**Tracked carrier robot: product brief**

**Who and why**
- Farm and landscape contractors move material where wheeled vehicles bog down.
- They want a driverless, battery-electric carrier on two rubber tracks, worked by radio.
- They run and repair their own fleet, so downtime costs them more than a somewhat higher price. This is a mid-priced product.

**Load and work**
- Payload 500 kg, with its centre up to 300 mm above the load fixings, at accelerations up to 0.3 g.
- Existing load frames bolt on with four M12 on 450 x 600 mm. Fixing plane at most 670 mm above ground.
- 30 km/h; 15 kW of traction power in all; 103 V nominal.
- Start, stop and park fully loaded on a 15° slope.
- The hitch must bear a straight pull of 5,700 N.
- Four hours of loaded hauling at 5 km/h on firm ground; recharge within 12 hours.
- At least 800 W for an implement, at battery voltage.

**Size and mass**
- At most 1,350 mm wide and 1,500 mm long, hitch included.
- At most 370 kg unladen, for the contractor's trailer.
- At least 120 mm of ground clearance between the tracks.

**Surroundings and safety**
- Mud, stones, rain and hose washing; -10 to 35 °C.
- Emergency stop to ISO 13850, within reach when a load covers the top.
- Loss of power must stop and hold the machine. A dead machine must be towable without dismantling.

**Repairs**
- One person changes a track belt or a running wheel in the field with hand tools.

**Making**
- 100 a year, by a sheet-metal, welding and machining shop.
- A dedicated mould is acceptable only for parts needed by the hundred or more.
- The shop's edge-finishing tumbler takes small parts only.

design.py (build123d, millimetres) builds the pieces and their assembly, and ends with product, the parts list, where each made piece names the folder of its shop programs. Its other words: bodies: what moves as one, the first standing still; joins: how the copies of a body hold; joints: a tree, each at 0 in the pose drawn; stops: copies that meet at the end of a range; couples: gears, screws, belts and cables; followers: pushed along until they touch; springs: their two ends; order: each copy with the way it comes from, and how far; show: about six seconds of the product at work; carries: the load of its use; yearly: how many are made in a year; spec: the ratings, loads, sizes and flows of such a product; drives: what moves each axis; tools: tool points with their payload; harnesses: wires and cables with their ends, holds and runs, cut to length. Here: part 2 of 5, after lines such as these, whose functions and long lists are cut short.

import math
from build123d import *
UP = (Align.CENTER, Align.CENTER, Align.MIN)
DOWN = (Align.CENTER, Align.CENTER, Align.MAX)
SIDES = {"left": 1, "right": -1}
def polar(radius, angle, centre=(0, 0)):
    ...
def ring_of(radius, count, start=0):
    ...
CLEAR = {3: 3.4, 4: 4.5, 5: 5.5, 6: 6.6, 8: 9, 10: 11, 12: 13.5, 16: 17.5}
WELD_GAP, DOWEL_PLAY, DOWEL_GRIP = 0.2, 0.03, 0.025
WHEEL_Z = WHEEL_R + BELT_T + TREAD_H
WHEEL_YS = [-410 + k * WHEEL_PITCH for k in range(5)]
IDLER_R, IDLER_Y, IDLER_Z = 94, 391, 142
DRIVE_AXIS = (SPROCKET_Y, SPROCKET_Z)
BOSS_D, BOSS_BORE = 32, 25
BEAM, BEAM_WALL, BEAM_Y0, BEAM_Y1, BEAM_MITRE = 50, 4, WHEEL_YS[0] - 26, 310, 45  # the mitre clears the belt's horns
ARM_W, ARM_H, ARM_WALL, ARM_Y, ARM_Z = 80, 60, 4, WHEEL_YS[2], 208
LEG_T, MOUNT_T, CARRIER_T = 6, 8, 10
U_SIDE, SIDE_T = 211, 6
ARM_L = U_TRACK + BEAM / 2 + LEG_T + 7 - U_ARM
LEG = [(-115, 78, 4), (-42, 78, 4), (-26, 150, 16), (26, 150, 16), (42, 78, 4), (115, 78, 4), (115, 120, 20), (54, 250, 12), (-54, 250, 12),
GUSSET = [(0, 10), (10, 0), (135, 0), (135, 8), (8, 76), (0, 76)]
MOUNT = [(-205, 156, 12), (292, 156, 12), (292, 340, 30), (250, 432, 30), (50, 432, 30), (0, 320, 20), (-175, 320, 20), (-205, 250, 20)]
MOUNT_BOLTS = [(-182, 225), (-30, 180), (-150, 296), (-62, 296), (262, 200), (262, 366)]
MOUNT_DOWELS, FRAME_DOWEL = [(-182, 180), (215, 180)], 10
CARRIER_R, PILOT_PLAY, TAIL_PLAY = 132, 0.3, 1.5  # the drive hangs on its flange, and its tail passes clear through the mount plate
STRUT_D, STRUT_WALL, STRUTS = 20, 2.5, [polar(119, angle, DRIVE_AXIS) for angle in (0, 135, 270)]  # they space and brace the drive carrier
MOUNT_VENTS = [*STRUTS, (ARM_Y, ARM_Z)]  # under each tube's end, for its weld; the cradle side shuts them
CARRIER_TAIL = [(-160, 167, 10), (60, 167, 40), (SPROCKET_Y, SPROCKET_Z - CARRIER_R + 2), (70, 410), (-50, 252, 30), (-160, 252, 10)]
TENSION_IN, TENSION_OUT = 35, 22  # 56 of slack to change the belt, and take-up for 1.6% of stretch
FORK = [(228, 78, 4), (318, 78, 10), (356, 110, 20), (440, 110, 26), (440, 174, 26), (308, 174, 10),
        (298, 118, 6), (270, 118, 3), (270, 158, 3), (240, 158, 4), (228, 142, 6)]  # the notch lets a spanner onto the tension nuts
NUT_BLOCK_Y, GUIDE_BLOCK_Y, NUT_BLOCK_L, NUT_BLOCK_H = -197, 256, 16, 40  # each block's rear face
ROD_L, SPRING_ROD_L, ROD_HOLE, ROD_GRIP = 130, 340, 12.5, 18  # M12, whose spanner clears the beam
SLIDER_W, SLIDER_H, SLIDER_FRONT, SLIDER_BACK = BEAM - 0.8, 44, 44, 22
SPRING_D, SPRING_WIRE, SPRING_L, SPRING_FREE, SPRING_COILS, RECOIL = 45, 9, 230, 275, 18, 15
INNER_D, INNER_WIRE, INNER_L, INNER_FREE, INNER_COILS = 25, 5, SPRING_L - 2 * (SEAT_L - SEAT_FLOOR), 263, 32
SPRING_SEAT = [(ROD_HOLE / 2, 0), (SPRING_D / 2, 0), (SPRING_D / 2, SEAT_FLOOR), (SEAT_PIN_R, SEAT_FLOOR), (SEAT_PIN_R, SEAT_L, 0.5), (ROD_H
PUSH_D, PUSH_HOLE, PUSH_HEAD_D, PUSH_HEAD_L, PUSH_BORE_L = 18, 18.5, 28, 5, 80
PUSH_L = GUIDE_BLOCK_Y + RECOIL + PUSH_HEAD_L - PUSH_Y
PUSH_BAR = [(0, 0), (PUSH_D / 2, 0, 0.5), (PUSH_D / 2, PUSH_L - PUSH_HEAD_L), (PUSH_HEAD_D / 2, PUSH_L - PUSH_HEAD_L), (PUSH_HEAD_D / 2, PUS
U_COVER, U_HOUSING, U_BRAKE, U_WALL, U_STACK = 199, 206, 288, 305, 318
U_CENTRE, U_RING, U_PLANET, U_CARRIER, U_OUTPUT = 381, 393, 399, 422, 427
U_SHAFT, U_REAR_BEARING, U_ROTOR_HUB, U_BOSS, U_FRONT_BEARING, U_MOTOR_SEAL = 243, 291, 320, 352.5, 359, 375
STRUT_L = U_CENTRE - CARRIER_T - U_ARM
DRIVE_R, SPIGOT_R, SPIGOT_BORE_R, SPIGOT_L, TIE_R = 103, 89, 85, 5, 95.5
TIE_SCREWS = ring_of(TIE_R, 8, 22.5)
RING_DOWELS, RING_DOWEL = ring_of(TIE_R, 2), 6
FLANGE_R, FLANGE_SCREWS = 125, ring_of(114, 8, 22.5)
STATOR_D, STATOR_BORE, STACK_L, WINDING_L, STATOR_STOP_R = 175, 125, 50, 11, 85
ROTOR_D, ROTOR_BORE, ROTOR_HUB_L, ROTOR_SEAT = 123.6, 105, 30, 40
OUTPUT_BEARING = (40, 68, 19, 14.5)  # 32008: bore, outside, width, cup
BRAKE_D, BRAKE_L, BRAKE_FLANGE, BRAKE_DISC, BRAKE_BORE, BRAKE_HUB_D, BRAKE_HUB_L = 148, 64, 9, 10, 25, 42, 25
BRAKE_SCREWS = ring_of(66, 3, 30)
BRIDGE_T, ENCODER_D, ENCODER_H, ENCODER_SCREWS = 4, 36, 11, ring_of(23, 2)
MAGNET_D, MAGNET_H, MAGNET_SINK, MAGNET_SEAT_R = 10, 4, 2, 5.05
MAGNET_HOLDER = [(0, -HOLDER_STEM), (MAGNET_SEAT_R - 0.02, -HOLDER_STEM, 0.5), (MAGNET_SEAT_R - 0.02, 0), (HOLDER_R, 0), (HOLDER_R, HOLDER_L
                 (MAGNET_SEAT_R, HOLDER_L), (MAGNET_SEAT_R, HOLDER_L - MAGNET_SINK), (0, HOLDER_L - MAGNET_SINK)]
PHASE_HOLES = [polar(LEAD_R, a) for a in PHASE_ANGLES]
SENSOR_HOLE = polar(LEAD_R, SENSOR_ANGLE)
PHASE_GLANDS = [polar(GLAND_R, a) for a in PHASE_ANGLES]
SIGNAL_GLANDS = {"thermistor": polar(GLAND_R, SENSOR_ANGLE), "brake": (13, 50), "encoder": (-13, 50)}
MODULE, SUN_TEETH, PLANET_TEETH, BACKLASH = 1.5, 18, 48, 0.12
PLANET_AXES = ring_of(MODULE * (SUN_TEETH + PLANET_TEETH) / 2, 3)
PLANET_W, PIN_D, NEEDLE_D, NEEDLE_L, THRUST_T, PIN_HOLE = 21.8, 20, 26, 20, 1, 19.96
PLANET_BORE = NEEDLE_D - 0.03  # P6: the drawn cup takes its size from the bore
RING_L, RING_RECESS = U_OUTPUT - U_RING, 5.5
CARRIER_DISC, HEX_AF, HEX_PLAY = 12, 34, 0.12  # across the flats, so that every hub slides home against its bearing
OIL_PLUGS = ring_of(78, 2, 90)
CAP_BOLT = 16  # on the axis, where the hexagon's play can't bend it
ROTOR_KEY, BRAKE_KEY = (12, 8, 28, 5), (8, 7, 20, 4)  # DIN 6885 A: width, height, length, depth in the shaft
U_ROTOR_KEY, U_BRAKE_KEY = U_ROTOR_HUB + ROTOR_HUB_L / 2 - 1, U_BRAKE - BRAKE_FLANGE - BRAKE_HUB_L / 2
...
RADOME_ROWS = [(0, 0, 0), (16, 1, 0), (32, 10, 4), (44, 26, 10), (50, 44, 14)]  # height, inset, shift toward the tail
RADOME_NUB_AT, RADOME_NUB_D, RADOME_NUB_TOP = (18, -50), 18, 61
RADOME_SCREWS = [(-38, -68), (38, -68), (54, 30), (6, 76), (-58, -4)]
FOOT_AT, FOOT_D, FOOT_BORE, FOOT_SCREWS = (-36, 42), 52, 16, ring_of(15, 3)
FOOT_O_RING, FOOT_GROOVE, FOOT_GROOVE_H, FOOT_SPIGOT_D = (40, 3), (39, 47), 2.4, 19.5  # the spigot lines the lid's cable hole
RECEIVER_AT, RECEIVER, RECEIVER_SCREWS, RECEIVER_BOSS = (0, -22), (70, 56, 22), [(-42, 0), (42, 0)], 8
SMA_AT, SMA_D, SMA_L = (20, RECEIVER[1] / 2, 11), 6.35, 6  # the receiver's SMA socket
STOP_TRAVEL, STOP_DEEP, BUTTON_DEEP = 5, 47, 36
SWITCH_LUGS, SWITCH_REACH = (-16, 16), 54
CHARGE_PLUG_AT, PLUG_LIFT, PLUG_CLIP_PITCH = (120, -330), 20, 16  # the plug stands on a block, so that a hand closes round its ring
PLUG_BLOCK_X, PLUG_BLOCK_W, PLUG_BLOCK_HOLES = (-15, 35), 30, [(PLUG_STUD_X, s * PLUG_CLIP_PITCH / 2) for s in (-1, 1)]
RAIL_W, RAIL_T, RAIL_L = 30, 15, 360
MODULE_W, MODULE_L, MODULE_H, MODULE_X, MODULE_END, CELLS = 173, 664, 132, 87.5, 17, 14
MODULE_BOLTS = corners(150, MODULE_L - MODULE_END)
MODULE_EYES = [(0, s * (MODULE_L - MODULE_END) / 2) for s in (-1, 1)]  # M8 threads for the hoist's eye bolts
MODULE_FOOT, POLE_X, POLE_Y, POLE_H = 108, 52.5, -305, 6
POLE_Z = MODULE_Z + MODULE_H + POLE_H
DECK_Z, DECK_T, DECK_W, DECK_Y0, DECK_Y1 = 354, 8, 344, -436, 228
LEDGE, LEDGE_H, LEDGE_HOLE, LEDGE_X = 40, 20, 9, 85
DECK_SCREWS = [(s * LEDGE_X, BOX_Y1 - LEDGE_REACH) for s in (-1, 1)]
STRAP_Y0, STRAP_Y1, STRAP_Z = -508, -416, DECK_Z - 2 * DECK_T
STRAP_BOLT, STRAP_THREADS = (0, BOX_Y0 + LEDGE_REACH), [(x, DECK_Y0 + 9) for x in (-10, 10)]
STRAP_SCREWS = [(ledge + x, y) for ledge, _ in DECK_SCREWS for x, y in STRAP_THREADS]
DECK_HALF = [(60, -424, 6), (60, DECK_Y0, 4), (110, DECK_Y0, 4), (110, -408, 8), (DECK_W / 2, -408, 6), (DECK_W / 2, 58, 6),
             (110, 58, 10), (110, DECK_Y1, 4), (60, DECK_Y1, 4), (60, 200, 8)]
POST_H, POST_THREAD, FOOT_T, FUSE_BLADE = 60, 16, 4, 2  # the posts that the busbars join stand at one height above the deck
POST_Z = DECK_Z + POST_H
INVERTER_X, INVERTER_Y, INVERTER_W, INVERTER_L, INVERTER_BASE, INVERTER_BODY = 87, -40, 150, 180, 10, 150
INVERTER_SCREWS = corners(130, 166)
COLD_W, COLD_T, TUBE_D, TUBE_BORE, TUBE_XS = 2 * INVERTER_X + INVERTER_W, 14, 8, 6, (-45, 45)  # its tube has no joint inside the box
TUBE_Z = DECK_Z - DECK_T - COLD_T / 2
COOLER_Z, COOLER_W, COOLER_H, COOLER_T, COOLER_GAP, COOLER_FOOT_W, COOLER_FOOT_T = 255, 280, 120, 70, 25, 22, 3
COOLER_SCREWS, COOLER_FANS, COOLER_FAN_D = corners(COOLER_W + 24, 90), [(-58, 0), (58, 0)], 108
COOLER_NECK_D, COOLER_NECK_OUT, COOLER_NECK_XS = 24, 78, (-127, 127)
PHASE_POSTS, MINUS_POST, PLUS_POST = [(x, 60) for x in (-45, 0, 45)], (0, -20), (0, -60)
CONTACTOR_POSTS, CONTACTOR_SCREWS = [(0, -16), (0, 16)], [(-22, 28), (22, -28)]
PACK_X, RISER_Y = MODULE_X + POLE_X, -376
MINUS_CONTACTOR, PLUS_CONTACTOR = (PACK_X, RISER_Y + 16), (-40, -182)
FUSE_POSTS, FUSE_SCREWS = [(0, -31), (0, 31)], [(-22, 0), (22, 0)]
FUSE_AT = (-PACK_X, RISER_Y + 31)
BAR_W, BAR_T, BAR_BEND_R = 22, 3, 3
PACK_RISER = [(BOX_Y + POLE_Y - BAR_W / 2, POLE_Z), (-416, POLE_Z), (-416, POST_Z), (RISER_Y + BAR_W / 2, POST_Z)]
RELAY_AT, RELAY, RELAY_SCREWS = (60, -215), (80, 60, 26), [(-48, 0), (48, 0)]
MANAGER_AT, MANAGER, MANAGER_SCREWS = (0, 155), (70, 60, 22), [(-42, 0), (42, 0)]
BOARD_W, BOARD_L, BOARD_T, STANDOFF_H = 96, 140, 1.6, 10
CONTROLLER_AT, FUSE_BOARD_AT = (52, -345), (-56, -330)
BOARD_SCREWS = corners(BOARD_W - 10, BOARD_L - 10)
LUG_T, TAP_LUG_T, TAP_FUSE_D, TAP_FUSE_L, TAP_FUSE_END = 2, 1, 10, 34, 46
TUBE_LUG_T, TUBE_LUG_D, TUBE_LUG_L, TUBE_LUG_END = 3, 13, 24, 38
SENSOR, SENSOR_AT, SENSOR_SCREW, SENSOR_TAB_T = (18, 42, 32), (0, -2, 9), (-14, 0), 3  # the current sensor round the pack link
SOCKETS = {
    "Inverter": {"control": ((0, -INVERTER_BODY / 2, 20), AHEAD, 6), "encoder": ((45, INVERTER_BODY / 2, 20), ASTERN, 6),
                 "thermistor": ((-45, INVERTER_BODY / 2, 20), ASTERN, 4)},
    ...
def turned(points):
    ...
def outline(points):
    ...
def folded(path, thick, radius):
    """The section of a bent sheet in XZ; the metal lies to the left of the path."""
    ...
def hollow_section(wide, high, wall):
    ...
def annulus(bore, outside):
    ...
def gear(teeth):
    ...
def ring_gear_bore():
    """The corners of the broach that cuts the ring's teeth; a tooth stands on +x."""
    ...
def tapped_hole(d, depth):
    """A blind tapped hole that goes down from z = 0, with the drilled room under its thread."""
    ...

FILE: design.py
def make_sprocket_spider():
    with BuildPart() as spider:
        with BuildSketch():
            add(annulus(2 * HUB_PILOT_R, 2 * DRUM_R + 4))
            with PolarLocations(0, 6, 30):
                add(outline(SPIDER_WINDOW), mode=Mode.SUBTRACT)
        extrude(amount=SPIDER_T)
        with Locations(*SPROCKET_SCREWS[::2], *HUB_SCREWS):
            Hole(CLEAR[10] / 2)
    return spider.part


def make_sprocket_hub():
    with BuildPart() as hub:
        revolve(turned(HUB), Axis.Z)
        with BuildSketch():
            RegularPolygon(HEX_AF / 2, 6, major_radius=False)
        extrude(amount=HUB_L, mode=Mode.SUBTRACT)
        with Locations(*HUB_SCREWS):
            Hole(10 / 2)
    return hub.part


def make_hub_cap():
    with BuildPart() as cap:
        Cylinder(CAP_R, CAP_T, align=UP)
        Hole(CLEAR[CAP_BOLT] / 2)
    return cap.part


# ---------------------------------------------------------------- track frame and tensioner
def make_track_beam():
    with BuildPart() as beam:
        extrude(Plane.YZ.offset(BEAM_Y0) * hollow_section(BEAM, BEAM, BEAM_WALL), amount=BEAM_Y1 + BEAM - BEAM_Y0)
        split(bisect_by=Plane((BEAM_Y1, 0, 0), z_dir=(*polar(1, -BEAM_MITRE), 0)), keep=Keep.BOTTOM)
        with Locations(*[(y, 0) for y in WHEEL_YS]):
            Hole((BOSS_D + WELD_GAP) / 2)
    return beam.part


def make_track_arm():
    with BuildPart() as arm:
        extrude(hollow_section(ARM_W, ARM_H, ARM_WALL), amount=ARM_L)
    return arm.part


def arm_opening(y):
    with BuildSketch() as opening:
        with Locations((y, ARM_Z)):
            RectangleRounded(ARM_W + 2 * WELD_GAP, ARM_H + 2 * WELD_GAP, 2 * ARM_WALL)
    return opening.sketch


def make_frame_leg():
    with BuildPart() as leg:
        extrude(outline(LEG) - arm_opening(0), amount=LEG_T)
    return leg.part


def make_frame_gusset():
    with BuildPart() as gusset:
        extrude(outline(GUSSET), amount=LEG_T)
    return gusset.part


def make_mount_plate():
    with BuildPart() as plate:
        extrude(outline(MOUNT), amount=MOUNT_T)
        with Locations(DRIVE_AXIS):
            Hole(DRIVE_R + TAIL_PLAY)
        with Locations(*MOUNT_BOLTS):
            Hole(CLEAR[12] / 2)
        with Locations(*MOUNT_VENTS):
            Hole(CLEAR[8] / 2)
        with Locations(MOUNT_DOWELS[0]):
            Hole((FRAME_DOWEL + DOWEL_PLAY) / 2)
        with BuildSketch(), Locations(MOUNT_DOWELS[1]):
            SlotOverall(FRAME_DOWEL + 4, FRAME_DOWEL + 0.3)  # takes up the welds' shrinkage
        extrude(amount=MOUNT_T, mode=Mode.SUBTRACT)
    return plate.part


def make_drive_carrier():
    with BuildPart() as plate:
        with BuildSketch():
            add(outline(CARRIER_TAIL))
            add(arm_opening(ARM_Y), mode=Mode.SUBTRACT)
            with Locations(DRIVE_AXIS):
                Circle(CARRIER_R)
                Circle(DRIVE_R + PILOT_PLAY, mode=Mode.SUBTRACT)
                with Locations(*FLANGE_SCREWS):
                    Circle(10 / 2, mode=Mode.SUBTRACT)
        extrude(amount=CARRIER_T)
    return plate.part


def make_carrier_strut():
    with BuildPart() as strut:
        extrude(annulus(STRUT_D - 2 * STRUT_WALL, STRUT_D), amount=STRUT_L)
    return strut.part


def make_idler_fork():
    with BuildPart() as fork:
        with BuildSketch():
            add(outline(FORK))
            with Locations((IDLER_Y + (TENSION_OUT - TENSION_IN) / 2, IDLER_Z)):
                SlotOverall(TENSION_IN + TENSION_OUT + BOSS_D, BOSS_D + 0.5, mode=Mode.SUBTRACT)
        extrude(amount=LEG_T)
    return fork.part


NUT_BLOCK_HOLE = (0, IDLER_Z - WHEEL_Z - BEAM / 2 - NUT_BLOCK_H / 2)


def beam_block(hole):
    with BuildPart() as block:
        Box(BEAM, NUT_BLOCK_H, NUT_BLOCK_L, align=UP)
        with Locations(NUT_BLOCK_HOLE):
            Hole(hole / 2)
    return block.part


def make_nut_block():
    return beam_block(ROD_HOLE)


def make_guide_block():
    return beam_block(PUSH_HOLE)


SLIDER = [(-SLIDER_FRONT, -SLIDER_H / 2, 2), (SLIDER_BACK, -SLIDER_H / 2, 10), (SLIDER_BACK, SLIDER_H / 2, 10), (-SLIDER_FRONT, SLIDER_H / 2, 2)]


def make_idler_slider():
    with BuildPart() as slider:
        extrude(outline(SLIDER), amount=SLIDER_W / 2, both=True)
        Hole(BOSS_D / 2)
        with Locations(Location((-SLIDER_FRONT, 0, 0), (0, -90, 0))):
            add(tapped_hole(12, ROD_GRIP), mode=Mode.SUBTRACT)
        Cylinder(6 / 2, SLIDER_H, rotation=(-90, 0, 0), align=UP, mode=Mode.SUBTRACT)  # set screw for the sleeve
    return slider.part


def make_spring_seat():
    with BuildPart() as seat:
        revolve(turned(SPRING_SEAT), Axis.Z)
    return seat.part


def make_push_bar():
    """It passes between the sprocket's rings: the spring's rod screws into its foot, and the tension rod slides in its head."""
    with BuildPart() as bar:
        revolve(turned(PUSH_BAR), Axis.Z)
        with Locations(Rot(180, 0, 0)):
            add(tapped_hole(12, ROD_GRIP), mode=Mode.SUBTRACT)
        with Locations((0, 0, PUSH_L)):
            Hole(ROD_HOLE / 2, PUSH_BORE_L)
    return bar.part


def make_recoil_spring():
    with BuildPart() as spring:
        extrude(annulus(SPRING_D - 2 * SPRING_WIRE, SPRING_D), amount=SPRING_L)
    return spring.part


def make_inner_recoil_spring():
    return plain_ring(INNER_D - 2 * INNER_WIRE, INNER_D, INNER_L)


def make_arm_plug():
    with BuildPart() as plug:
        with BuildSketch():
            RectangleRounded(ARM_W, ARM_H, 2 * ARM_WALL)
        extrude(amount=4)
        extrude(hollow_section(ARM_W - 2 * ARM_WALL, ARM_H - 2 * ARM_WALL, 2), amount=-15)
    return plug.part


# ---------------------------------------------------------------- drive
def make_motor_housing():
    with BuildPart() as housing:
        revolve(turned(MOTOR_HOUSING), Axis.Z)
        for z in FIN_GROOVES:
            extrude(Plane.XY.offset(z) * annulus(2 * (DRIVE_R - FIN_DEPTH), 2 * DRIVE_R + 2), amount=FIN_GAP, mode=Mode.SUBTRACT)
        with Locations(*[(x, y, U_CENTRE - U_HOUSING) for x, y in TIE_SCREWS]):
            add(tapped_hole(6, TIE_THREAD_L), mode=Mode.SUBTRACT)
        with Locations(*[Location((x, y, 0), (180, 0, 0)) for x, y in TIE_SCREWS]):
            add(tapped_hole(4, COVER_THREAD_L), mode=Mode.SUBTRACT)
        with Locations(*BRAKE_SCREWS):
            Hole(6 / 2)
        with Locations(*PHASE_HOLES, SENSOR_HOLE):
            Hole(LEAD_HOLE_D / 2)
    return housing.part


def make_end_cover():
    with BuildPart() as cover:
        revolve(turned(END_COVER), Axis.Z)
        with Locations(*[Location((x, y, 0), (180, 0, 0)) for x, y in TIE_SCREWS]):
            CounterSinkHole(CLEAR[4] / 2, COVER_SINK_D / 2, counter_sink_angle=90)
        with Locations(*PHASE_GLANDS):
            Hole(16 / 2)
        with Locations(*SIGNAL_GLANDS.values()):
            Hole(12 / 2)
        with Locations(*WALL_SCREWS):
            Hole(5 / 2)
    return cover.part


def make_centre_plate():
    with BuildPart() as plate:
        revolve(turned(CENTRE_PLATE), Axis.Z)
        with Locations(*TIE_SCREWS):
            Hole(CLEAR[6] / 2)
        with Locations(*FLANGE_SCREWS):
            Hole(CLEAR[10] / 2)
        with Locations(*RING_DOWELS):
            Hole((RING_DOWEL - DOWEL_GRIP) / 2)
    return plate.part


def make_output_housing():
    with BuildPart() as housing:
        revolve(turned(OUTPUT_HOUSING), Axis.Z)
        with Locations(*TIE_SCREWS):
            Hole(CLEAR[6] / 2)
        with Locations(*OIL_PLUGS):
            Hole(10 / 2)
    return housing.part


def make_ring_gear():
    with BuildPart() as ring:
        revolve(turned(RING_BLANK), Axis.Z)
        with Locations(*TIE_SCREWS):
            Hole(CLEAR[6] / 2)
        with Locations(*RING_DOWELS):
            Hole((RING_DOWEL + DOWEL_PLAY) / 2)
        extrude(Face(Wire.make_polygon(ring_gear_bore())), amount=RING_L, mode=Mode.SUBTRACT)
    return ring.part


SHAFT_KEYS = [(ROTOR_KEY, ROTOR_SEAT / 2, U_ROTOR_KEY - U_SHAFT), (BRAKE_KEY, BRAKE_BORE / 2, U_BRAKE_KEY - U_SHAFT)]


def key_seat(size, shaft_r, z):
    return Plane(origin=(shaft_r - size[3], 0, z), x_dir=(0, 0, 1), z_dir=(1, 0, 0))


def make_rotor_shaft():
    with BuildPart() as shaft:
        revolve(turned(ROTOR_SHAFT), Axis.Z)
        with BuildSketch(Plane.XY.offset(U_SUN - U_SHAFT)):
            Circle(SUN_TIP_R + 1)
            add(gear(SUN_TEETH), mode=Mode.SUBTRACT)
        extrude(amount=U_SHAFT_END - U_SUN, mode=Mode.SUBTRACT)
        for size, shaft_r, z in SHAFT_KEYS:
            with BuildSketch(key_seat(size, shaft_r, z)):
                SlotOverall(size[2], size[0])
            extrude(amount=size[1], mode=Mode.SUBTRACT)
    return shaft.part


def make_rotor_hub():
    with BuildPart() as hub:
        revolve(turned(ROTOR_HUB), Axis.Z)
        Box(ROTOR_SEAT / 2 + HUB_KEYWAY, ROTOR_KEY[0], ROTOR_HUB_L, align=(Align.MIN, Align.CENTER, Align.MIN), mode=Mode.SUBTRACT)
        with Locations(*ROTOR_HUB_HOLES):
            Hole(ROTOR_HUB_HOLE_D / 2)
    return hub.part


def make_planet_gear():
    with BuildPart() as planet:
        extrude(gear(PLANET_TEETH), amount=PLANET_W, dir=(0, 0, 1))
        Hole(PLANET_BORE / 2)
        chamfer(planet.edges(Select.LAST).filter_by(GeomType.CIRCLE), 0.5)
    return planet.part


def make_planet_pin():
    with BuildPart() as pin:
        revolve(turned(PLANET_PIN), Axis.Z)
    return pin.part


def make_thrust_washer():
    with BuildPart() as washer:
        extrude(annulus(PIN_D + 0.3, 34), amount=THRUST_T)
    return washer.part


def make_planet_carrier():
    with BuildPart() as carrier:
        revolve(turned(PLANET_CARRIER), Axis.Z)
        with BuildSketch(Plane.XY.offset(U_HEX - U_CARRIER)):
            Circle(HEX_AF)
            RegularPolygon((HEX_AF - HEX_PLAY) / 2, 6, major_radius=False, mode=Mode.SUBTRACT)
        extrude(amount=HUB_L, mode=Mode.SUBTRACT)
        with Locations(*PLANET_AXES):
            Hole(PIN_HOLE / 2)
        with Locations((0, 0, U_HEX_END - U_CARRIER)):
            add(tapped_hole(CAP_BOLT, CAP_THREAD_L), mode=Mode.SUBTRACT)
    return carrier.part


def make_cone_spacer():
    with BuildPart() as spacer:
        extrude(annulus(SPACER_BORE, SPACER_D), amount=SPACER_L)
    return spacer.part


def make_encoder_bridge():
    with BuildPart() as bridge:
        with BuildSketch():
            Circle(30)
            for screw in BRAKE_SCREWS:
                SlotCenterPoint(Vector(screw) / 2, screw, 18)
        extrude(amount=BRIDGE_T)
        Hole(28 / 2)
        with Locations(*BRAKE_SCREWS):
            Hole(CLEAR[6] / 2)
        with Locations(*ENCODER_SCREWS):
            Hole(3 / 2)
    return bridge.part


def make_magnet_holder():
    with BuildPart() as holder:
        revolve(turned(MAGNET_HOLDER), Axis.Z)
    return holder.part


def lead_window():
    with BuildSketch() as window:
        Circle(LEAD_WINDOW_R)
        with Locations((0, LEAD_WINDOW_SILL)):
            Rectangle(LEAD_WINDOW_W, LEAD_WINDOW_R, align=(Align.CENTER, Align.MIN), mode=Mode.INTERSECT)
        fillet(window.vertices(), 5)
    return window.sketch


def make_drive_gasket():
    with BuildPart() as gasket:
        with BuildSketch():
            Circle(DRIVE_R)
            with Locations((0, DRIVE_GASKET_EDGE)):
                Rectangle(2 * DRIVE_R, DRIVE_R, align=(Align.CENTER, Align.MIN), mode=Mode.INTERSECT)
            add(lead_window(), mode=Mode.SUBTRACT)
        extrude(amount=DRIVE_GASKET_T)
        with Locations(*WALL_SCREWS):
            Hole(GASKET_STOP_D / 2)
    return gasket.part


def make_stator_stack():
    with BuildPart() as stack:
        with BuildSketch():
            add(annulus(STATOR_BORE, STATOR_D))
            with PolarLocations(STATOR_BORE / 2, 18):
                Rectangle(4, 2.5, mode=Mode.SUBTRACT)  # slot mouths
        extrude(amount=STACK_L)
    return stack.part


def make_stator_windings():
    inner, outer = STATOR_BORE / 2 + 2.5, STATOR_D / 2 - 4
    with BuildPart() as windings:
        for root, tip in ((0, -WINDING_L), (STACK_L, STACK_L + WINDING_L)):
            revolve(turned([(inner, root), (outer, root), (outer, tip, 1), (inner, tip, 3)]), Axis.Z)
    return windings.part


def make_motor_rotor():
    with BuildPart() as rotor:
        with BuildSketch():
            add(annulus(ROTOR_BORE, ROTOR_D))
            with PolarLocations(ROTOR_D / 2, 16):
                Rectangle(7, 1.5, mode=Mode.SUBTRACT)  # between the magnets
        extrude(amount=STACK_L)
    return rotor.part


def make_brake_body():
    bore, disc = BRAKE_HUB_D / 2 + 0.5, BRAKE_FLANGE + BRAKE_DISC
    with BuildPart() as body:
        extrude(annulus(2 * bore, BRAKE_D), amount=BRAKE_FLANGE)
        revolve(turned([(bore, disc), (BRAKE_D / 2 - 1, disc), (BRAKE_D / 2 - 1, disc + 8), (BRAKE_D / 2, disc + 8), (BRAKE_D / 2, BRAKE_L, 1.5), (bore, BRAKE_L)]), Axis.Z)
        with Locations(*BRAKE_SCREWS):
            Cylinder(5.5, disc, align=UP)  # spacer sleeves
            Hole(6.4 / 2)
    return body.part


def make_brake_rotor():
    with BuildPart() as rotor:
        extrude(annulus(BRAKE_BORE, 118), amount=BRAKE_DISC)
        extrude(annulus(BRAKE_BORE, BRAKE_HUB_D), amount=BRAKE_HUB_L)
        Box(BRAKE_BORE / 2 + HUB_KEYWAY, BRAKE_KEY[0], BRAKE_HUB_L, align=(Align.MIN, Align.CENTER, Align.MIN), mode=Mode.SUBTRACT)
    return rotor.part


def make_encoder():
    with BuildPart() as encoder:
        Cylinder(ENCODER_D / 2, ENCODER_H, align=UP)
        with BuildSketch():
            SlotOverall(56, 12)
        extrude(amount=3)
        with Locations(*ENCODER_SCREWS):
            Hole(CLEAR[3] / 2)
    return encoder.part


def make_encoder_magnet():
    with BuildPart() as magnet:
        Cylinder(MAGNET_D / 2, MAGNET_H, align=UP)
    return magnet.part


def make_output_cup():
    _, outside, _, wide = OUTPUT_BEARING
    with BuildPart() as cup:
        revolve(turned([(28.25, 0), (outside / 2, 0, 0.8), (outside / 2, wide), (31.85, wide)]), Axis.Z)
    return cup.part


def make_output_cone():
    bore, _, wide, cup = OUTPUT_BEARING
    with BuildPart() as cone:
        revolve(turned([(bore / 2, 0), (23, 0), (23, 2), (28.7, 2), (31.8, cup), (26.5, 16), (26.5, wide), (bore / 2, wide, 0.8)]), Axis.Z)
    return cone.part


# ---------------------------------------------------------------- cradle and hitch
RAMP = Plane(origin=(RAMP_Y, 0, BELLY_Z), x_dir=(0, 1, 0), z_dir=(math.sin(math.radians(RAMP_ANGLE)), 0, math.cos(math.radians(RAMP_ANGLE))))

def make_cradle_side():
    with BuildPart() as side:
        with BuildSketch():
            add(outline(CRADLE_SIDE))
            for window in SIDE_WINDOWS:
                add(outline(window), mode=Mode.SUBTRACT)
        extrude(amount=SIDE_T)
        with Locations(DRIVE_AXIS):
            Hole(DRIVE_R + 2)
        with Locations(*MOUNT_BOLTS):
            Hole(CLEAR[12] / 2)
        with Locations(*MOUNT_DOWELS):
            Hole((FRAME_DOWEL - DOWEL_GRIP) / 2)
        with Locations(*CRADLE_PADS), Locations(*BOX_PAD_HOLES):
            Hole(CLEAR[8] / 2)
    return side.part


def make_cradle_doubler():
    with BuildPart() as doubler:
        extrude(outline(DOUBLER), amount=DOUBLER_T)
        with Locations(*DOUBLER_BOLTS):
            Hole(12 / 2)
        with Locations(MOUNT_DOWELS[0]):
            Hole(CLEAR[12] / 2)
    return doubler.part


def make_belly_plate():
    with BuildPart() as belly:
        extrude(folded(BELLY, BELLY_T, BELLY_BEND_R), amount=U_SIDE, both=True)
        with Locations(RAMP), Locations(*SKID_SCREWS):
            Cylinder(CLEAR[8] / 2, 3 * BELLY_T, mode=Mode.SUBTRACT)
        with BuildSketch(Plane.XY.offset(BELLY_Z)):
            with Locations(*DRAINS):
                Circle(DRAIN_D / 2)
            with Locations(*TOOLING_HOLES):
                Circle(CLEAR[6] / 2)
        extrude(amount=BELLY_T, mode=Mode.SUBTRACT)
        with BuildSketch(Plane.YZ.offset(TAIL_Y)):
            with Locations(*RISER_STOWAGE):
                Circle(CLEAR[12] / 2)
            with Locations((0, COOLER_Z)), Locations(*COOLER_SCREWS):
                Circle(CLEAR[6] / 2)
        extrude(amount=-BELLY_T, mode=Mode.SUBTRACT)
    return belly.part


def make_nose_plate():
    (y0, z0), (y1, z1) = NOSE[1:]
    slope = Plane(origin=(y1, 0, z1), x_dir=(0, 1, 0), z_dir=(z0 - z1, 0, y1 - y0))
    with BuildPart() as nose:
        extrude(folded(NOSE[::-1], BELLY_T, BELLY_BEND_R), amount=U_SIDE, both=True)
        with BuildSketch(slope):
            RectangleRounded(NOSE_NOTCH_W, 2 * NOSE_NOTCH_L, 10)
        extrude(amount=-BELLY_T, mode=Mode.SUBTRACT)
    return nose.part


def make_cross_member():
    with BuildPart() as member:
        extrude(hollow_section(CROSS_W, CROSS_H, CROSS_WALL), amount=U_SIDE, both=True)
    return member.part


def make_nose_rib():
    with BuildPart() as rib:
        extrude(outline(NOSE_RIB), amount=RIB_T)
    return rib.part


def hitch_face(thick, hole):
    with BuildPart() as plate:
        with BuildSketch():
            RectangleRounded(HITCH_W, HITCH_H, 14)
        extrude(amount=thick)
        with Locations(*HITCH_BOLTS):
            Hole(hole / 2)
    return plate.part


def make_hitch_pad():
    return hitch_face(PAD_T, 12)


def make_hitch_plate():
    return hitch_face(HITCH_T, CLEAR[12])


def make_hitch_tube():
    with BuildPart() as tube:
        extrude(hollow_section(SOCKET_TUBE, SOCKET_TUBE, SOCKET_WALL), amount=SOCKET_L)
        with Locations(*[Location((x, SOCKET_TUBE / 2, -y), (-90, 0, 0)) for x, y in REST_SCREWS]):
            Hole(6 / 2, SOCKET_WALL)
    return tube.part


def make_tow_lug():
    """It stands on the tube's floor, clear of the screws in the roof."""
    low, high = SOCKET_WALL - SOCKET_TUBE / 2, 20
    with BuildPart() as lug:
        extrude(outline([(0, low), (TOW_EYE + 22, low, 22), (TOW_EYE + 22, high, 20), (0, high)]), amount=TOW_LUG_T)
        with Locations((TOW_EYE, 0)):
            Hole(TOW_HOLE / 2)
    return lug.part


def make_eye_block():
    with BuildPart() as block:
        Box(EYE_BLOCK_W, EYE_BLOCK_L, EYE_BLOCK_H)
        with Locations(EYE_BLOCK_HOLE):
            Hole(10 / 2)
    return block.part


def make_plug_rest():
    with BuildPart() as rest:
        extrude(outline(PLUG_REST), amount=REST_T)
        with Locations(*REST_SCREWS):
            Hole(CLEAR[6] / 2)
        with Locations(*REST_EYES):
            Hole(CLEAR[10] / 2)
    return rest.part


def make_plug_cup():
    with BuildPart() as cup:
        revolve(turned(PLUG_CUP), Axis.Z)
    return cup.part


def make_skid_plate():
    with BuildPart() as skid:
        extrude(outline(SKID), amount=SKID_T)
        with Locations(*SKID_SCREWS):
            Hole(CLEAR[8] / 2)
    return skid.part


def make_shackle_bow():
    """Bow shackle, 2 t: the pin lies along z and the bow hangs toward -y."""
    jaw, bar, bow, drop = 22, 13, 23, 42
    with BuildPart() as shackle:
        with Locations(Location((0, -drop, 0), (0, 90, 0))):
            Torus(bow, bar / 2)
        with Locations((0, -drop + 9, 0)):
            Box(40, 40, jaw, align=(Align.CENTER, Align.MIN, Align.CENTER), mode=Mode.SUBTRACT)
        for side, hole in ((1, 16.6), (-1, 16)):
            with BuildSketch(Plane.XY.offset(side * jaw / 2)):
                Circle(16)
                Rectangle(bar + 1, drop - 12, align=(Align.CENTER, Align.MAX))
                Circle(hole / 2, mode=Mode.SUBTRACT)
            extrude(amount=side * bar)
    return shackle.part


def make_shackle_pin():
    with BuildPart() as pin:
        revolve(turned([(0, -49), (8, -49, 1), (8, 0), (12, 0), (12, 5, 1), (0, 5)]), Axis.Z)
        extrude(Plane.XZ * Pos(0, 13) * annulus(7, 21), amount=3.5, both=True)
    return pin.part


def make_eye_bolt():
    with BuildPart() as eye:
        revolve(turned([(0, -17), (5, -17, 0.6), (5, 0), (12.5, 0), (12.5, 3), (8, 8), (0, 8)]), Axis.Z)
        with Locations(Location((0, 0, 23), (90, 0, 0))):
            Torus(17.5, 5)
    return eye.part


def make_lead_plug():
    """Touch-proof round power plug; its shoulder lies on z = 0."""
    r = PLUG_D / 2
    with BuildPart() as plug:
        revolve(turned([(0, -PLUG_NOSE), (PLUG_THREAD / 2, -PLUG_NOSE, 1), (PLUG_THREAD / 2, 0), (r + 2, 0), (r + 2, 16, 1.5), (r, 16), (r, 50),
                        (r - 4, 58), (r - 2, 58), (r - 2, 72), (r - 7, PLUG_L), (0, PLUG_L)]), Axis.Z)
        with PolarLocations(r + 2.5, 12):
            Cylinder(1.5, 16, align=UP, mode=Mode.SUBTRACT)  # flutes of the coupling ring
    return plug.part


# ---------------------------------------------------------------- box
def make_box_shell():
    with BuildPart() as shell:
        extrude(Pos(0, BOX_Y, 0) * folded(BOX_SHELL, BOX_T, BOX_BEND_R), amount=BOX_L / 2 - BOX_T, both=True)
        with BuildSketch(Plane.YZ):
            add(Pos(*DRIVE_AXIS) * lead_window())
            with Locations(DRIVE_AXIS), Locations(*WALL_SCREWS):
                Circle(CLEAR[6] / 2)  # wide, for the weldments' tolerance
            with Locations(VENT_AT):
                Circle(VENT_HOLE / 2)
                with Locations(*VENT_SCREWS):
                    Circle(CLEAR[5] / 2)
        extrude(amount=U_BOX, both=True, mode=Mode.SUBTRACT)
        with BuildSketch(Plane.YZ), Locations(CONVERTER_AT):
            with Locations(*CONVERTER_SCREWS):
                Circle(CLEAR[5] / 2)
            with Locations(CONVERTER_PORT):
                SlotOverall(60, 18)
        extrude(amount=-U_BOX, mode=Mode.SUBTRACT)
    return shell.part


BOX_END = [(-U_BOX, BOX_Z1), (-U_BOX, BOX_Z0, BOX_BEND_R + BOX_T), (U_BOX, BOX_Z0, BOX_BEND_R + BOX_T), (U_BOX, BOX_Z1)]


def panel_openings(hole):
    with BuildSketch() as openings:
        with Locations((-WINDOW_X, 0), (WINDOW_X, 0)):
            RectangleRounded(WINDOW_W, WINDOW_H, 6)
        with Locations(*PANEL_SCREWS):
            Circle(hole / 2)
    return openings.sketch


def make_box_front():
    with BuildPart() as front:
        extrude(outline(BOX_END) - Pos(0, WINDOW_Z) * panel_openings(CLEAR[5]), amount=BOX_T)
        with Locations(*LEAD_GLANDS.values()):
            Hole(20.3 / 2)
    return front.part


def make_box_back():
    with BuildPart() as back:
        extrude(outline(BOX_END), amount=BOX_T)
        for x, z, d in [*TAIL_HOLES.values(), *[(x, TUBE_Z, 16.2) for x in TUBE_XS]]:
            with Locations((x, z)):
                Hole(d / 2)
    return back.part


def lid_face(hole, opening):
    with BuildSketch() as face:
        with Locations((0, BOX_Y)):
            RectangleRounded(2 * U_BOX, BOX_L, 3)
            if opening:
                RectangleRounded(2 * (U_BOX - RIM_W), BOX_L - 2 * RIM_W, 6, mode=Mode.SUBTRACT)
        with Locations(*LID_SCREWS):
            Circle(hole / 2, mode=Mode.SUBTRACT)
    return face.sketch


def make_box_rim():
    with BuildPart() as rim:
        extrude(lid_face(6, True), amount=RIM_T)
    return rim.part


def make_lid_gasket():
    with BuildPart() as gasket:
        extrude(lid_face(GASKET_STOP_D, True), amount=GASKET_T)
    return gasket.part


def make_lid():
    with BuildPart() as lid:
        extrude(lid_face(CLEAR[6], False), amount=LID_T)
        with Locations(STOP_AT):
            Hole(22.3 / 2)  # IEC 60947-5-1 panel hole
        with Locations(AERIAL_AT):
            Hole(16.2 / 2)
        with Locations(RADOME_AT), Locations(FOOT_AT):
            Hole(FOOT_SPIGOT_D / 2 + 0.3)
            with Locations(*FOOT_SCREWS):
                Hole(CLEAR[4] / 2)
    return lid.part


def make_plug_block():
    with BuildPart() as block:
        with Locations((sum(PLUG_BLOCK_X) / 2, 0)):
            Box(PLUG_BLOCK_X[1] - PLUG_BLOCK_X[0], PLUG_BLOCK_W, PLUG_LIFT, align=UP)
        with Locations(*PLUG_BLOCK_HOLES):
            Hole(CLEAR[6] / 2)
    return block.part


def make_box_pad():
    with BuildPart() as pad:
        Box(BOX_PAD_L, BOX_PAD_H, BOX_PAD_T, align=UP)
        with Locations(*BOX_PAD_HOLES):
            Hole(8 / 2)
    return pad.part


def make_pad_shim():
    with BuildPart() as shim:
        with BuildSketch():
            RectangleRounded(BOX_PAD_L, BOX_PAD_H, 3)
        extrude(amount=SHIM_T)
        with Locations(*BOX_PAD_HOLES):
            Hole(CLEAR[8] / 2)
    return shim.part


RAIL_HOLES = [(side * MODULE_X + x, 0) for side in (-1, 1) for x, _ in MODULE_BOLTS[::2]]


def make_battery_rail():
    with BuildPart() as rail:
        Box(RAIL_L, RAIL_W, RAIL_T, align=UP)
        with Locations(*RAIL_HOLES):
            Hole(6 / 2)
    return rail.part


def make_deck_ledge():
    with BuildPart() as ledge:
        Box(LEDGE, LEDGE, LEDGE_H, align=UP)
        with Locations((0, LEDGE_HOLE)):
            Hole(8 / 2)
    return ledge.part


PAYLOAD_BLOCK = [(-BOX_PAD_L / 2, -BOX_PAD_H / 2, 4), (BOX_PAD_L / 2, -BOX_PAD_H / 2, 4), (BOX_PAD_L / 2, 14, 6), (16, BLOCK_TOP, 4), (-16, BLOCK_TOP, 4), (-BOX_PAD_L / 2, 14, 6)]


def make_payload_block():
    with BuildPart() as block:
        extrude(outline(PAYLOAD_BLOCK), amount=BLOCK_T)
        with Locations(*[(x, y, BLOCK_T) for x, y in BOX_PAD_HOLES]):
            CounterBoreHole(CLEAR[8] / 2, BLOCK_SINK_D / 2, BLOCK_T - BLOCK_GRIP)
        with Locations(Location(PAYLOAD_SEAT, (-90, 0, 0))):
            add(tapped_hole(12, PAYLOAD_THREAD_L), mode=Mode.SUBTRACT)
    return block.part


PAYLOAD_STUD = [(0, -RISER_STUD), (12 / 2, -RISER_STUD, 1), (12 / 2, -RISER_RELIEF_W), (RISER_RELIEF_R, -RISER_RELIEF_W), (RISER_RELIEF_R, 0)]


def make_payload_riser():
    with BuildPart() as riser:
        extrude(hexagon(RISER_AF), amount=RISER_L)
        revolve(turned([*PAYLOAD_STUD, (0, 0)]), Axis.Z)
        with Locations((0, 0, RISER_L)):
            add(tapped_hole(12, PAYLOAD_THREAD_L), mode=Mode.SUBTRACT)
    return riser.part


def make_wall_stringer():
    r = CLEAR[8] / 2
    with BuildPart() as relief:
        revolve(turned([(0, 0), (0, -STRINGER_RELIEF_H - 0.36 * r), (r, -STRINGER_RELIEF_H), (r, 0)]), Axis.Z)
    with BuildPart() as stringer:
        Box(STRINGER_L, STRINGER_H, STRINGER_T, align=UP)
        with Locations(*[Location(point, (-90, 0, 0)) for point in STRINGER_RELIEFS]):
            add(relief.part, mode=Mode.SUBTRACT)
    return stringer.part


def make_control_panel():
    with BuildPart() as panel:
        with BuildSketch():
            RectangleRounded(PANEL_W, PANEL_H, 6)
        extrude(amount=PANEL_T)
        for x, z, d in PANEL_HOLES.values():
            with Locations((x, z)):
                Hole(d / 2)
        with Locations(*PANEL_SCREWS):
            Hole(5 / 2)
    return panel.part


def make_panel_gasket():
    with BuildPart() as gasket:
        with BuildSketch():
            RectangleRounded(PANEL_W, PANEL_H, 6)
            add(panel_openings(GASKET_STOP_D), mode=Mode.SUBTRACT)
        extrude(amount=GASKET_T)
    return gasket.part


def radome_body(wall):
    with BuildPart() as body:
        for z, inset, shift in RADOME_ROWS:
            wide = RADOME_W - 2 * (inset + wall)
            with BuildSketch(Plane.XY.offset(z * (1 - wall / RADOME_ROWS[-1][0]))), Locations((0, shift)):
                RectangleRounded(wide, RADOME_L - 2 * (inset + wall), RADOME_CORNER * wide)
        loft()
    return body.part


def make_radome():
    with BuildPart() as room:
        add(radome_body(RADOME_WALL))
        with Locations(*RADOME_SCREWS):
            Hole(RADOME_BOSS_D / 2)  # leaves the screw bosses
    with BuildPart() as radome:
        add(radome_body(0))
        with Locations((*RADOME_NUB_AT, RADOME_NUB_TOP)):
            Cylinder(RADOME_NUB_D / 2, RADOME_NUB_TOP / 2, align=DOWN)
        fillet(radome.edges().sort_by(Axis.Z)[-1], 6)
        add(room.part, mode=Mode.SUBTRACT)
        with Locations(*[(x, y, -GASKET_SET) for x, y in RADOME_SCREWS]):
            Cylinder(RADOME_STOP_D / 2, GASKET_SET, align=UP)  # stands on the base, through the gasket
            Cylinder(PILOT_D / 2, PILOT_L, align=UP, mode=Mode.SUBTRACT)
    return radome.part


def radome_plan(inset=0):
    with BuildSketch() as plan:
        RectangleRounded(RADOME_W - 2 * inset, RADOME_L - 2 * inset, RADOME_CORNER * RADOME_W - inset)
    return plan.sketch


def make_radome_base():
    with BuildPart() as base:
        extrude(Pos(0, 0, RADOME_LIFT) * radome_plan(), amount=RADOME_FLOOR)
        with Locations(*RADOME_SCREWS):
            Hole(CLEAR[4] / 2)
        with Locations(FOOT_AT):
            Cone(FOOT_D / 2, FOOT_D / 2 + 4, RADOME_LIFT, align=UP)
            Cylinder(FOOT_SPIGOT_D / 2, LID_T + 1, align=DOWN)
            Hole(FOOT_BORE / 2)
            with Locations(*FOOT_SCREWS):
                Cylinder(PILOT_D / 2, PILOT_L, align=UP, mode=Mode.SUBTRACT)
        extrude(Pos(*FOOT_AT) * annulus(*FOOT_GROOVE), amount=FOOT_GROOVE_H, mode=Mode.SUBTRACT)
        with Locations((*RECEIVER_AT, RADOME_LIFT + RADOME_FLOOR + RECEIVER_BOSS)), Locations(*RECEIVER_SCREWS):
            Cylinder(5, RECEIVER_BOSS, align=DOWN)
            Cylinder(PILOT_D / 2, 11, align=DOWN, mode=Mode.SUBTRACT)
    return base.part


def make_radome_gasket():
    with BuildPart() as gasket:
        with BuildSketch():
            add(radome_plan() - radome_plan(RADOME_GASKET_W))
            for screw in RADOME_SCREWS:
                SlotCenterPoint(Vector(screw) * 1.25, screw, RADOME_BOSS_D + 2)
            add(radome_plan(), mode=Mode.INTERSECT)
        extrude(amount=GASKET_T)
        with Locations(*RADOME_SCREWS):
            Hole(RADOME_STOP_D / 2)
    return gasket.part


# ---------------------------------------------------------------- deck, busbars and boards
def shifted(centre, points):
    return [(centre[0] + x, centre[1] + y) for x, y in points]


INVERTERS = {side: (s * INVERTER_X, INVERTER_Y) for side, s in SIDES.items()}
COLD_SCREWS = [p for at in INVERTERS.values() for p in shifted(at, INVERTER_SCREWS)]
DECK_M5 = [p for centre, points in [(PLUS_CONTACTOR, CONTACTOR_SCREWS), (MINUS_CONTACTOR, CONTACTOR_SCREWS),
                                    (FUSE_AT, FUSE_SCREWS), (RELAY_AT, RELAY_SCREWS), (MANAGER_AT, MANAGER_SCREWS)] for p in shifted(centre, points)]
DECK_M3 = shifted(CONTROLLER_AT, BOARD_SCREWS) + shifted(FUSE_BOARD_AT, BOARD_SCREWS)
PLUS_POSTS = [shifted(at, [PLUS_POST])[0] for at in INVERTERS.values()] + shifted(PLUS_CONTACTOR, CONTACTOR_POSTS[1:])
MINUS_POSTS = [shifted(at, [MINUS_POST])[0] for at in INVERTERS.values()] + shifted(MINUS_CONTACTOR, CONTACTOR_POSTS[1:])


def make_deck():
    with BuildPart() as deck:
        extrude(outline(DECK_HALF + [(-x, y, r) for x, y, r in DECK_HALF[::-1]]), amount=DECK_T)
        with Locations(*DECK_SCREWS):
            Hole(CLEAR[8] / 2)
        with Locations(*STRAP_SCREWS):
            Hole(CLEAR[6] / 2)
        with Locations(*COLD_SCREWS):
            Hole(CLEAR[5] / 2)
        with Locations(*DECK_M5):
            Hole(5 / 2)
        with Locations(*DECK_M3):
            Hole(3 / 2)
    return deck.part


def make_deck_strap():
    with BuildPart() as strap:
        with Locations((0, STRAP_Y0)):
            Box(LEDGE, STRAP_Y1 - STRAP_Y0, DECK_T, align=(Align.CENTER, Align.MIN, Align.MIN))
        with Locations(STRAP_BOLT):
            Hole(CLEAR[8] / 2)
        with Locations(*STRAP_THREADS):
            Hole(6 / 2)
    return strap.part


def busbar(posts):
    """A bar across both inverters, with a stem to its contactor."""
    (_, y), _, (stem_x, stem_y) = posts
    x0, x1 = min(x for x, _ in posts), max(x for x, _ in posts)
    with BuildPart() as bar:
        with BuildSketch() as shape:
            with Locations(((x0 + x1) / 2, y)):
                Rectangle(x1 - x0 + BAR_W, BAR_W)
            with Locations((stem_x, (y + stem_y) / 2)):
                Rectangle(BAR_W, y - stem_y + BAR_W)
            fillet(shape.vertices(), 4)
        extrude(amount=BAR_T)
        with Locations(*posts):
            Hole(CLEAR[8] / 2)
    return bar.part


def make_plus_busbar():
    return busbar(PLUS_POSTS)


def make_minus_busbar():
    return busbar(MINUS_POSTS)


def make_pack_link():
    with BuildPart() as link:
        with BuildSketch():
            RectangleRounded(2 * (MODULE_X - POLE_X) + BAR_W, BAR_W, 4)
        extrude(amount=BAR_T)
        with GridLocations(2 * (MODULE_X - POLE_X), 0, 2, 1):
            Hole(CLEAR[8] / 2)
        with Locations(SENSOR_SCREW):
            Hole(3 / 2)
    return link.part


def make_pack_riser():
    with BuildPart() as riser:
        extrude(folded(PACK_RISER, BAR_T, BAR_BEND_R), amount=BAR_W / 2, both=True)
        with Locations((BOX_Y + POLE_Y, 0, POLE_Z), (RISER_Y, 0, POST_Z)):
            Cylinder(CLEAR[8] / 2, 3 * BAR_T, mode=Mode.SUBTRACT)
    return riser.part


def bare_board():
    with BuildPart() as board:
        Box(BOARD_W, BOARD_L, BOARD_T, align=UP)
        with Locations(*BOARD_SCREWS):
            Hole(3.2 / 2)
    return board.part


def make_controller_board():
    return bare_board()


def make_fuse_board():
    return bare_board()


# ---------------------------------------------------------------- bought electrical units
def sockets(unit):
    with BuildPart() as mouths:
        for mouth, out, pins in SOCKETS[unit].values():
            with BuildSketch(Plane(mouth, (1, 0, 0), out)):
                Rectangle(1.5 * pins + 1.3, 7.3)
                Rectangle(3.4, 5.5, align=(Align.CENTER, Align.MIN))  # keyway for the latch
            extrude(amount=-6.5)
    return mouths.part


def make_battery_module():
    cell = (MODULE_L - 2 * MODULE_END) / CELLS
    with BuildPart() as module:
        Box(MODULE_W - 4, MODULE_L - 2, MODULE_H - 6, align=UP)
        with GridLocations(0, cell, 1, CELLS):
            Box(MODULE_W, cell - 1.5, MODULE_H - 3, align=UP)
        with GridLocations(0, MODULE_L - MODULE_END, 1, 2):
            Box(MODULE_W, MODULE_END, MODULE_H - 3, align=UP)  # end plates
        with GridLocations(2 * POLE_X, 0, 2, 1):
            Box(34, MODULE_L - 2 * MODULE_END, MODULE_H, align=UP)  # covers over the welded cell links
        with Locations((-POLE_X, POLE_Y, MODULE_H + POLE_H), (POLE_X, POLE_Y, MODULE_H + POLE_H)):
            Cylinder(9, POLE_H, align=DOWN)
            Hole(8 / 2, POST_THREAD)
        with Locations(*[(x, y, MODULE_H) for x, y in MODULE_BOLTS]):
            CounterBoreHole(CLEAR[6] / 2, 6, MODULE_H - MODULE_FOOT)
        with Locations(*[(x, y, MODULE_H - 3) for x, y in MODULE_EYES]):
            Hole(8 / 2, POST_THREAD)
        add(sockets("Battery module"), mode=Mode.SUBTRACT)
    return module.part


def make_inverter():
    with BuildPart() as inverter:
        with BuildSketch():
            RectangleRounded(INVERTER_W - 4, INVERTER_BODY, 8)
        extrude(amount=POST_H - 10)
        chamfer(inverter.edges().group_by(Axis.Z)[-1], 3)
        with BuildSketch():
            RectangleRounded(INVERTER_W, INVERTER_L, 6)
        extrude(amount=INVERTER_BASE)
        with Locations(*INVERTER_SCREWS):
            Hole(CLEAR[5] / 2)
        with Locations(*[(x, y, POST_H) for x, y in (*PHASE_POSTS, MINUS_POST, PLUS_POST)]):
            Cylinder(9, 12, align=DOWN)
            Hole(8 / 2, POST_THREAD)
        add(sockets("Inverter"), mode=Mode.SUBTRACT)
    return inverter.part


def make_cold_plate():
    with BuildPart() as plate:
        with Locations((0, INVERTER_Y)):
            Box(COLD_W, INVERTER_L, COLD_T, align=DOWN)
        for x in TUBE_XS:
            with Locations(Location((x, TAIL_Y, -COLD_T / 2), (90, 0, 0))):
                Cylinder(TUBE_D / 2, TAIL_Y - INVERTER_Y, align=UP)
                Cylinder(TUBE_BORE / 2, TAIL_Y - INVERTER_Y, align=UP, mode=Mode.SUBTRACT)
        with BuildSketch(Plane.XZ.offset(-INVERTER_Y)), Locations((TUBE_XS[0], -COLD_T / 2)):
            Circle(TUBE_BORE / 2)
        revolve(axis=Axis((0, INVERTER_Y, 0), (0, 0, 1)), revolution_arc=180, mode=Mode.SUBTRACT)
        with Locations(*COLD_SCREWS):
            Hole(5 / 2)
    return plate.part


def make_cooler():
    """It stands off the wall at z = 0 on two feet, so that its fans draw air from behind."""
    face, neck = COOLER_GAP + COOLER_T, TUBE_Z - COOLER_Z
    with BuildPart() as cooler:
        Box(COOLER_W, COOLER_H, face, align=UP)
        fillet(cooler.edges().filter_by(Axis.Y).group_by(Axis.Z)[-1], 6)
        Box(COOLER_W + 2 * COOLER_FOOT_W, COOLER_H, COOLER_FOOT_T, align=UP)
        Box(COOLER_W - 2 * COOLER_FOOT_T, COOLER_H, COOLER_GAP, align=UP, mode=Mode.SUBTRACT)
        with Locations(*COOLER_SCREWS):
            Hole(CLEAR[6] / 2)
        with BuildSketch(Plane.XY.offset(face)), Locations(*COOLER_FANS):  # finger guards
            for d in range(COOLER_FAN_D, 40, -16):
                Circle(d / 2)
                Circle(d / 2 - 5, mode=Mode.SUBTRACT)
            for angle in (45, 135):
                Rectangle(COOLER_FAN_D + 2, 5, rotation=angle, mode=Mode.SUBTRACT)
        extrude(amount=-8, mode=Mode.SUBTRACT)
        with Locations(*[(x, COOLER_H / 2, COOLER_NECK_OUT) for x in COOLER_NECK_XS]):  # filler and bleeder, each with a hose port
            Cylinder(COOLER_NECK_D / 2, neck - COOLER_H / 2 + 16, rotation=(-90, 0, 0), align=UP)
        with Locations((0, neck, COOLER_NECK_OUT)):
            Cylinder(TUBE_D / 2, 2 * COOLER_NECK_XS[1], rotation=(0, 90, 0), mode=Mode.SUBTRACT)
    return cooler.part


def make_contactor():
    with BuildPart() as contactor:
        Cylinder(28, POST_H - 5, align=UP)
        chamfer(contactor.edges().group_by(Axis.Z)[-1], 2)
        with BuildSketch():
            SlotCenterPoint((0, 0), CONTACTOR_SCREWS[0], 14)
        extrude(amount=FOOT_T)
        with Locations(*CONTACTOR_SCREWS):
            Hole(CLEAR[5] / 2)
        with Locations(*[(x, y, POST_H) for x, y in CONTACTOR_POSTS]):
            Cylinder(8, 6, align=DOWN)
            Hole(8 / 2, POST_THREAD)
    return contactor.part


def make_fuse_holder():
    with BuildPart() as holder:
        Box(28, 88, POST_H - 14, align=UP)
        with BuildSketch():
            SlotCenterPoint((0, 0), FUSE_SCREWS[0], 14)
        extrude(amount=FOOT_T)
        with Locations(*FUSE_SCREWS):
            Hole(CLEAR[5] / 2)
        for (x, y), high in zip(FUSE_POSTS, (POST_H, POST_H + BAR_T)):
            with Locations((x, y, high)):
                Cylinder(10, 20, align=DOWN)
                Hole(8 / 2, POST_THREAD)
    return holder.part


def make_main_fuse():
    with BuildPart() as fuse:
        with BuildSketch():
            SlotCenterPoint((0, 0), FUSE_POSTS[0], 19)
        extrude(amount=FUSE_BLADE)
        Box(22, 34, 18)
        with Locations(*FUSE_POSTS):
            Hole(CLEAR[8] / 2)
    return fuse.part


def ring_terminal(wide, thick, d, long, end):
    """A tongue that lies under an M8 bolt, with a barrel that points to -x."""
    with BuildPart() as terminal:
        with BuildSketch():
            Circle(wide / 2)
            Rectangle(end - long + 4, wide - 6, align=(Align.MAX, Align.CENTER))
        extrude(amount=thick)
        Hole(8.4 / 2)
        with Locations((-end, 0, d / 2)):
            Cylinder(d / 2 - 0.1, long, rotation=(0, 90, 0), align=UP)
    return terminal.part


def make_tap_fuse():
    return ring_terminal(15, TAP_LUG_T, TAP_FUSE_D, TAP_FUSE_L, TAP_FUSE_END)


def make_cable_lug():
    return ring_terminal(18, TUBE_LUG_T, TUBE_LUG_D, TUBE_LUG_L, TUBE_LUG_END)


def make_current_sensor():
    """The bar runs through it along x, lying on z = 0."""
    with BuildPart() as sensor:
        with Locations(SENSOR_AT):
            Box(*SENSOR)
        fillet(sensor.edges().filter_by(Axis.X), 5)
        with Locations((0, 0, BAR_T)):
            Box(SENSOR[0], BAR_W + 0.6, BAR_T + 0.6, align=DOWN, mode=Mode.SUBTRACT)
            Box(4 - SENSOR_SCREW[0], 10, SENSOR_TAB_T, align=(Align.MAX, Align.CENTER, Align.MIN))
        with Locations(SENSOR_SCREW):
            Hole(CLEAR[3] / 2)
    return sensor.part


def flanged_case(unit, wide, long, high, screws):
    with BuildPart() as case:
        with BuildSketch():
            RectangleRounded(wide, long, 4)
        extrude(amount=high)
        chamfer(case.edges().group_by(Axis.Z)[-1], 1.5)
        with BuildSketch():
            SlotCenterPoint((0, 0), screws[0], 14)
        extrude(amount=FOOT_T)
        with Locations(*screws):
            Hole(CLEAR[5] / 2)
        add(sockets(unit), mode=Mode.SUBTRACT)
    return case.part


def make_radio_receiver():
    with BuildPart() as receiver:
        add(flanged_case("Radio receiver", *RECEIVER, RECEIVER_SCREWS))
        with Locations(SMA_AT):
            Cylinder(SMA_D / 2, SMA_L, rotation=(-90, 0, 0), align=UP)
    return receiver.part


def make_converter():
    with BuildPart() as converter:
        Box(CONVERTER_L, CONVERTER_H, CONVERTER_T, align=UP)
        fillet(converter.edges().filter_by(Axis.Y).group_by(Axis.Z)[-1], 10)
        with Locations((0, 0, CONVERTER_T)), GridLocations(0, 15.5, 1, 5):
            Box(CONVERTER_L, 11, 22, align=DOWN, mode=Mode.SUBTRACT)  # between the fins
        with Locations(*CONVERTER_SCREWS):
            Cylinder(5 / 2, 10, align=UP, mode=Mode.SUBTRACT)
    return converter.part


def make_vent():
    with BuildPart() as vent:
        with BuildSketch():
            RectangleRounded(VENT_W, VENT_H, 6)
        extrude(amount=12)
        chamfer(vent.edges().group_by(Axis.Z)[-1], 2)
        with Locations((0, 0, 12)), GridLocations(0, 9, 1, 4):
            Box(40, 4, 4, align=DOWN, mode=Mode.SUBTRACT)  # louvres over the membrane
        with Locations(*VENT_SCREWS):
            Cylinder(5 / 2, 10, align=UP, mode=Mode.SUBTRACT)
    return vent.part


def panel_unit(collar, high, neck, deep):
    """A round unit that goes through a panel from the front: its collar seats on z = 0."""
    with BuildPart() as unit:
        revolve(turned([(0, -deep), (neck / 2, -deep, 0.7), (neck / 2, 0), (collar / 2, 0), (collar / 2, high, 1), (0, high)]), Axis.Z)
    return unit.part


def make_key_switch():
    with BuildPart() as switch:
        add(panel_unit(29.5, 12, 22, BUTTON_DEEP))
        extrude(Plane.XZ * Pos(0, 22) * annulus(6, 24), amount=1.2, both=True)  # the key's bow
    return switch.part


def make_reset_button():
    with BuildPart() as button:
        add(panel_unit(28, 3, 22, BUTTON_DEEP))
        Cylinder(9, 5, align=UP)
    return button.part


def make_charge_gauge():
    with BuildPart() as gauge:
        add(panel_unit(58, 5, 51.5, BUTTON_DEEP))
        with Locations((0, 0, 5)):
            Hole(24, 1.5)  # the glass lies behind its bezel
        add(sockets("Charge gauge"), mode=Mode.SUBTRACT)
    return gauge.part


def make_data_socket():
    with BuildPart() as socket:
        add(panel_unit(20, 4, 16, 15))
        extrude(Plane.XY.offset(4) * annulus(8.4, 12), amount=-9, mode=Mode.SUBTRACT)  # IEC 61076-2-101, M12 A
        with Locations((0, 0, 4)), Locations((0, 0), *ring_of(2.75, 4, 45)):
            Hole(0.6, 8)
    return socket.part

def make_release_inlet():
    with BuildPart() as inlet:
        add(panel_unit(20, 4, 16, 15))
        extrude(annulus(9, 12), amount=14)  # IEC 61076-2-111, M12 T
        with Locations(*ring_of(2.9, 4, 45)):
            Cylinder(0.75, 11, align=UP)
    return inlet.part


def make_main_switch():
    """It sits behind the panel, whose back lies on z = 0; two terminal lugs point away from it."""
    with BuildPart() as switch:
        with BuildSketch():
            RectangleRounded(60, 56, 8)
        extrude(amount=-40)
        Cylinder(30 / 2, PANEL_T + 8, align=UP)
        Box(6, 6, PANEL_T + 20, align=UP)  # spindle
        with Locations(*[Location((x, 0, -SWITCH_REACH), (-90, 0, 0)) for x in SWITCH_LUGS]):
            Box(20, 28, POST_THREAD, align=DOWN)
            Hole(8 / 2, POST_THREAD)
    return switch.part


def make_main_switch_knob():
    with BuildPart() as knob:
        Cylinder(21, 6, align=UP)
        with BuildSketch():
            SlotOverall(46, 12, rotation=60)
        extrude(amount=22)
        chamfer(knob.edges().group_by(Axis.Z)[-1], 2)
        Box(5.96, 5.96, 13, align=UP, mode=Mode.SUBTRACT)  # tight on the spindle
    return knob.part


def make_aerial_foot():
    with BuildPart() as foot:
        add(panel_unit(22, 6, 16, AERIAL_NECK))
        Cylinder(7, AERIAL_KNEE + 6, align=UP)
        with Locations((0, -4, AERIAL_KNEE - 4)):
            Box(6, 14, 14, align=(Align.CENTER, Align.MIN, Align.MIN), mode=Mode.SUBTRACT)  # the knee's fork
    return foot.part


def make_aerial_whip():
    with BuildPart() as whip:
        with BuildSketch(Plane.YZ), Locations((0, AERIAL_KNEE + 5)):
            SlotCenterToCenter(10, 8, rotation=90)
        extrude(amount=3, both=True)
        revolve(turned([(0, AERIAL_KNEE + 9), (5.5, AERIAL_KNEE + 9), (5.5, AERIAL_KNEE + 25), (3, AERIAL_KNEE + 40), (2.5, AERIAL_H, 1), (0, AERIAL_H)]), Axis.Z)
    return whip.part


STOP_STUB = [(0, -13), (8.1, -13), (8.1, -15), (8.5, -15), (8.5, -16), (7.8, -18), (0, -18)]  # the contact block snaps over it


def make_stop_button_body():
    with BuildPart() as body:
        add(panel_unit(29.5, 11, 22, 13))
        revolve(turned(STOP_STUB), Axis.Z)
        with Locations((0, 0, 11)):
            Hole(9.15, STOP_TRAVEL + 1)
    return body.part


def make_stop_button_head():
    with BuildPart() as head:
        revolve(Plane.XZ * outline([(0, 10), (9, 10), (9, 20), (20, 20, 1.5), (20, 39, 9.5), (0, 39)]), Axis.Z)
    return head.part


def make_stop_button_contacts():
    with BuildPart() as contacts:
        with Locations((0, 0, -13)):
            Box(29.5, 29.5, 6, align=DOWN)
            Box(20, 38, STOP_DEEP - 13, align=DOWN)
        revolve(turned(STOP_STUB), Axis.Z, mode=Mode.SUBTRACT)
    return contacts.part


# ---------------------------------------------------------------- standard parts
HEXAGON = {5: (8, 3.5, 4.7), 8: (13, 5.3, 6.8), 10: (16, 6.4, 8.4), 12: (18, 7.5, 10.8), 16: (24, 10, 14.8)}  # across flats, bolt head, nut
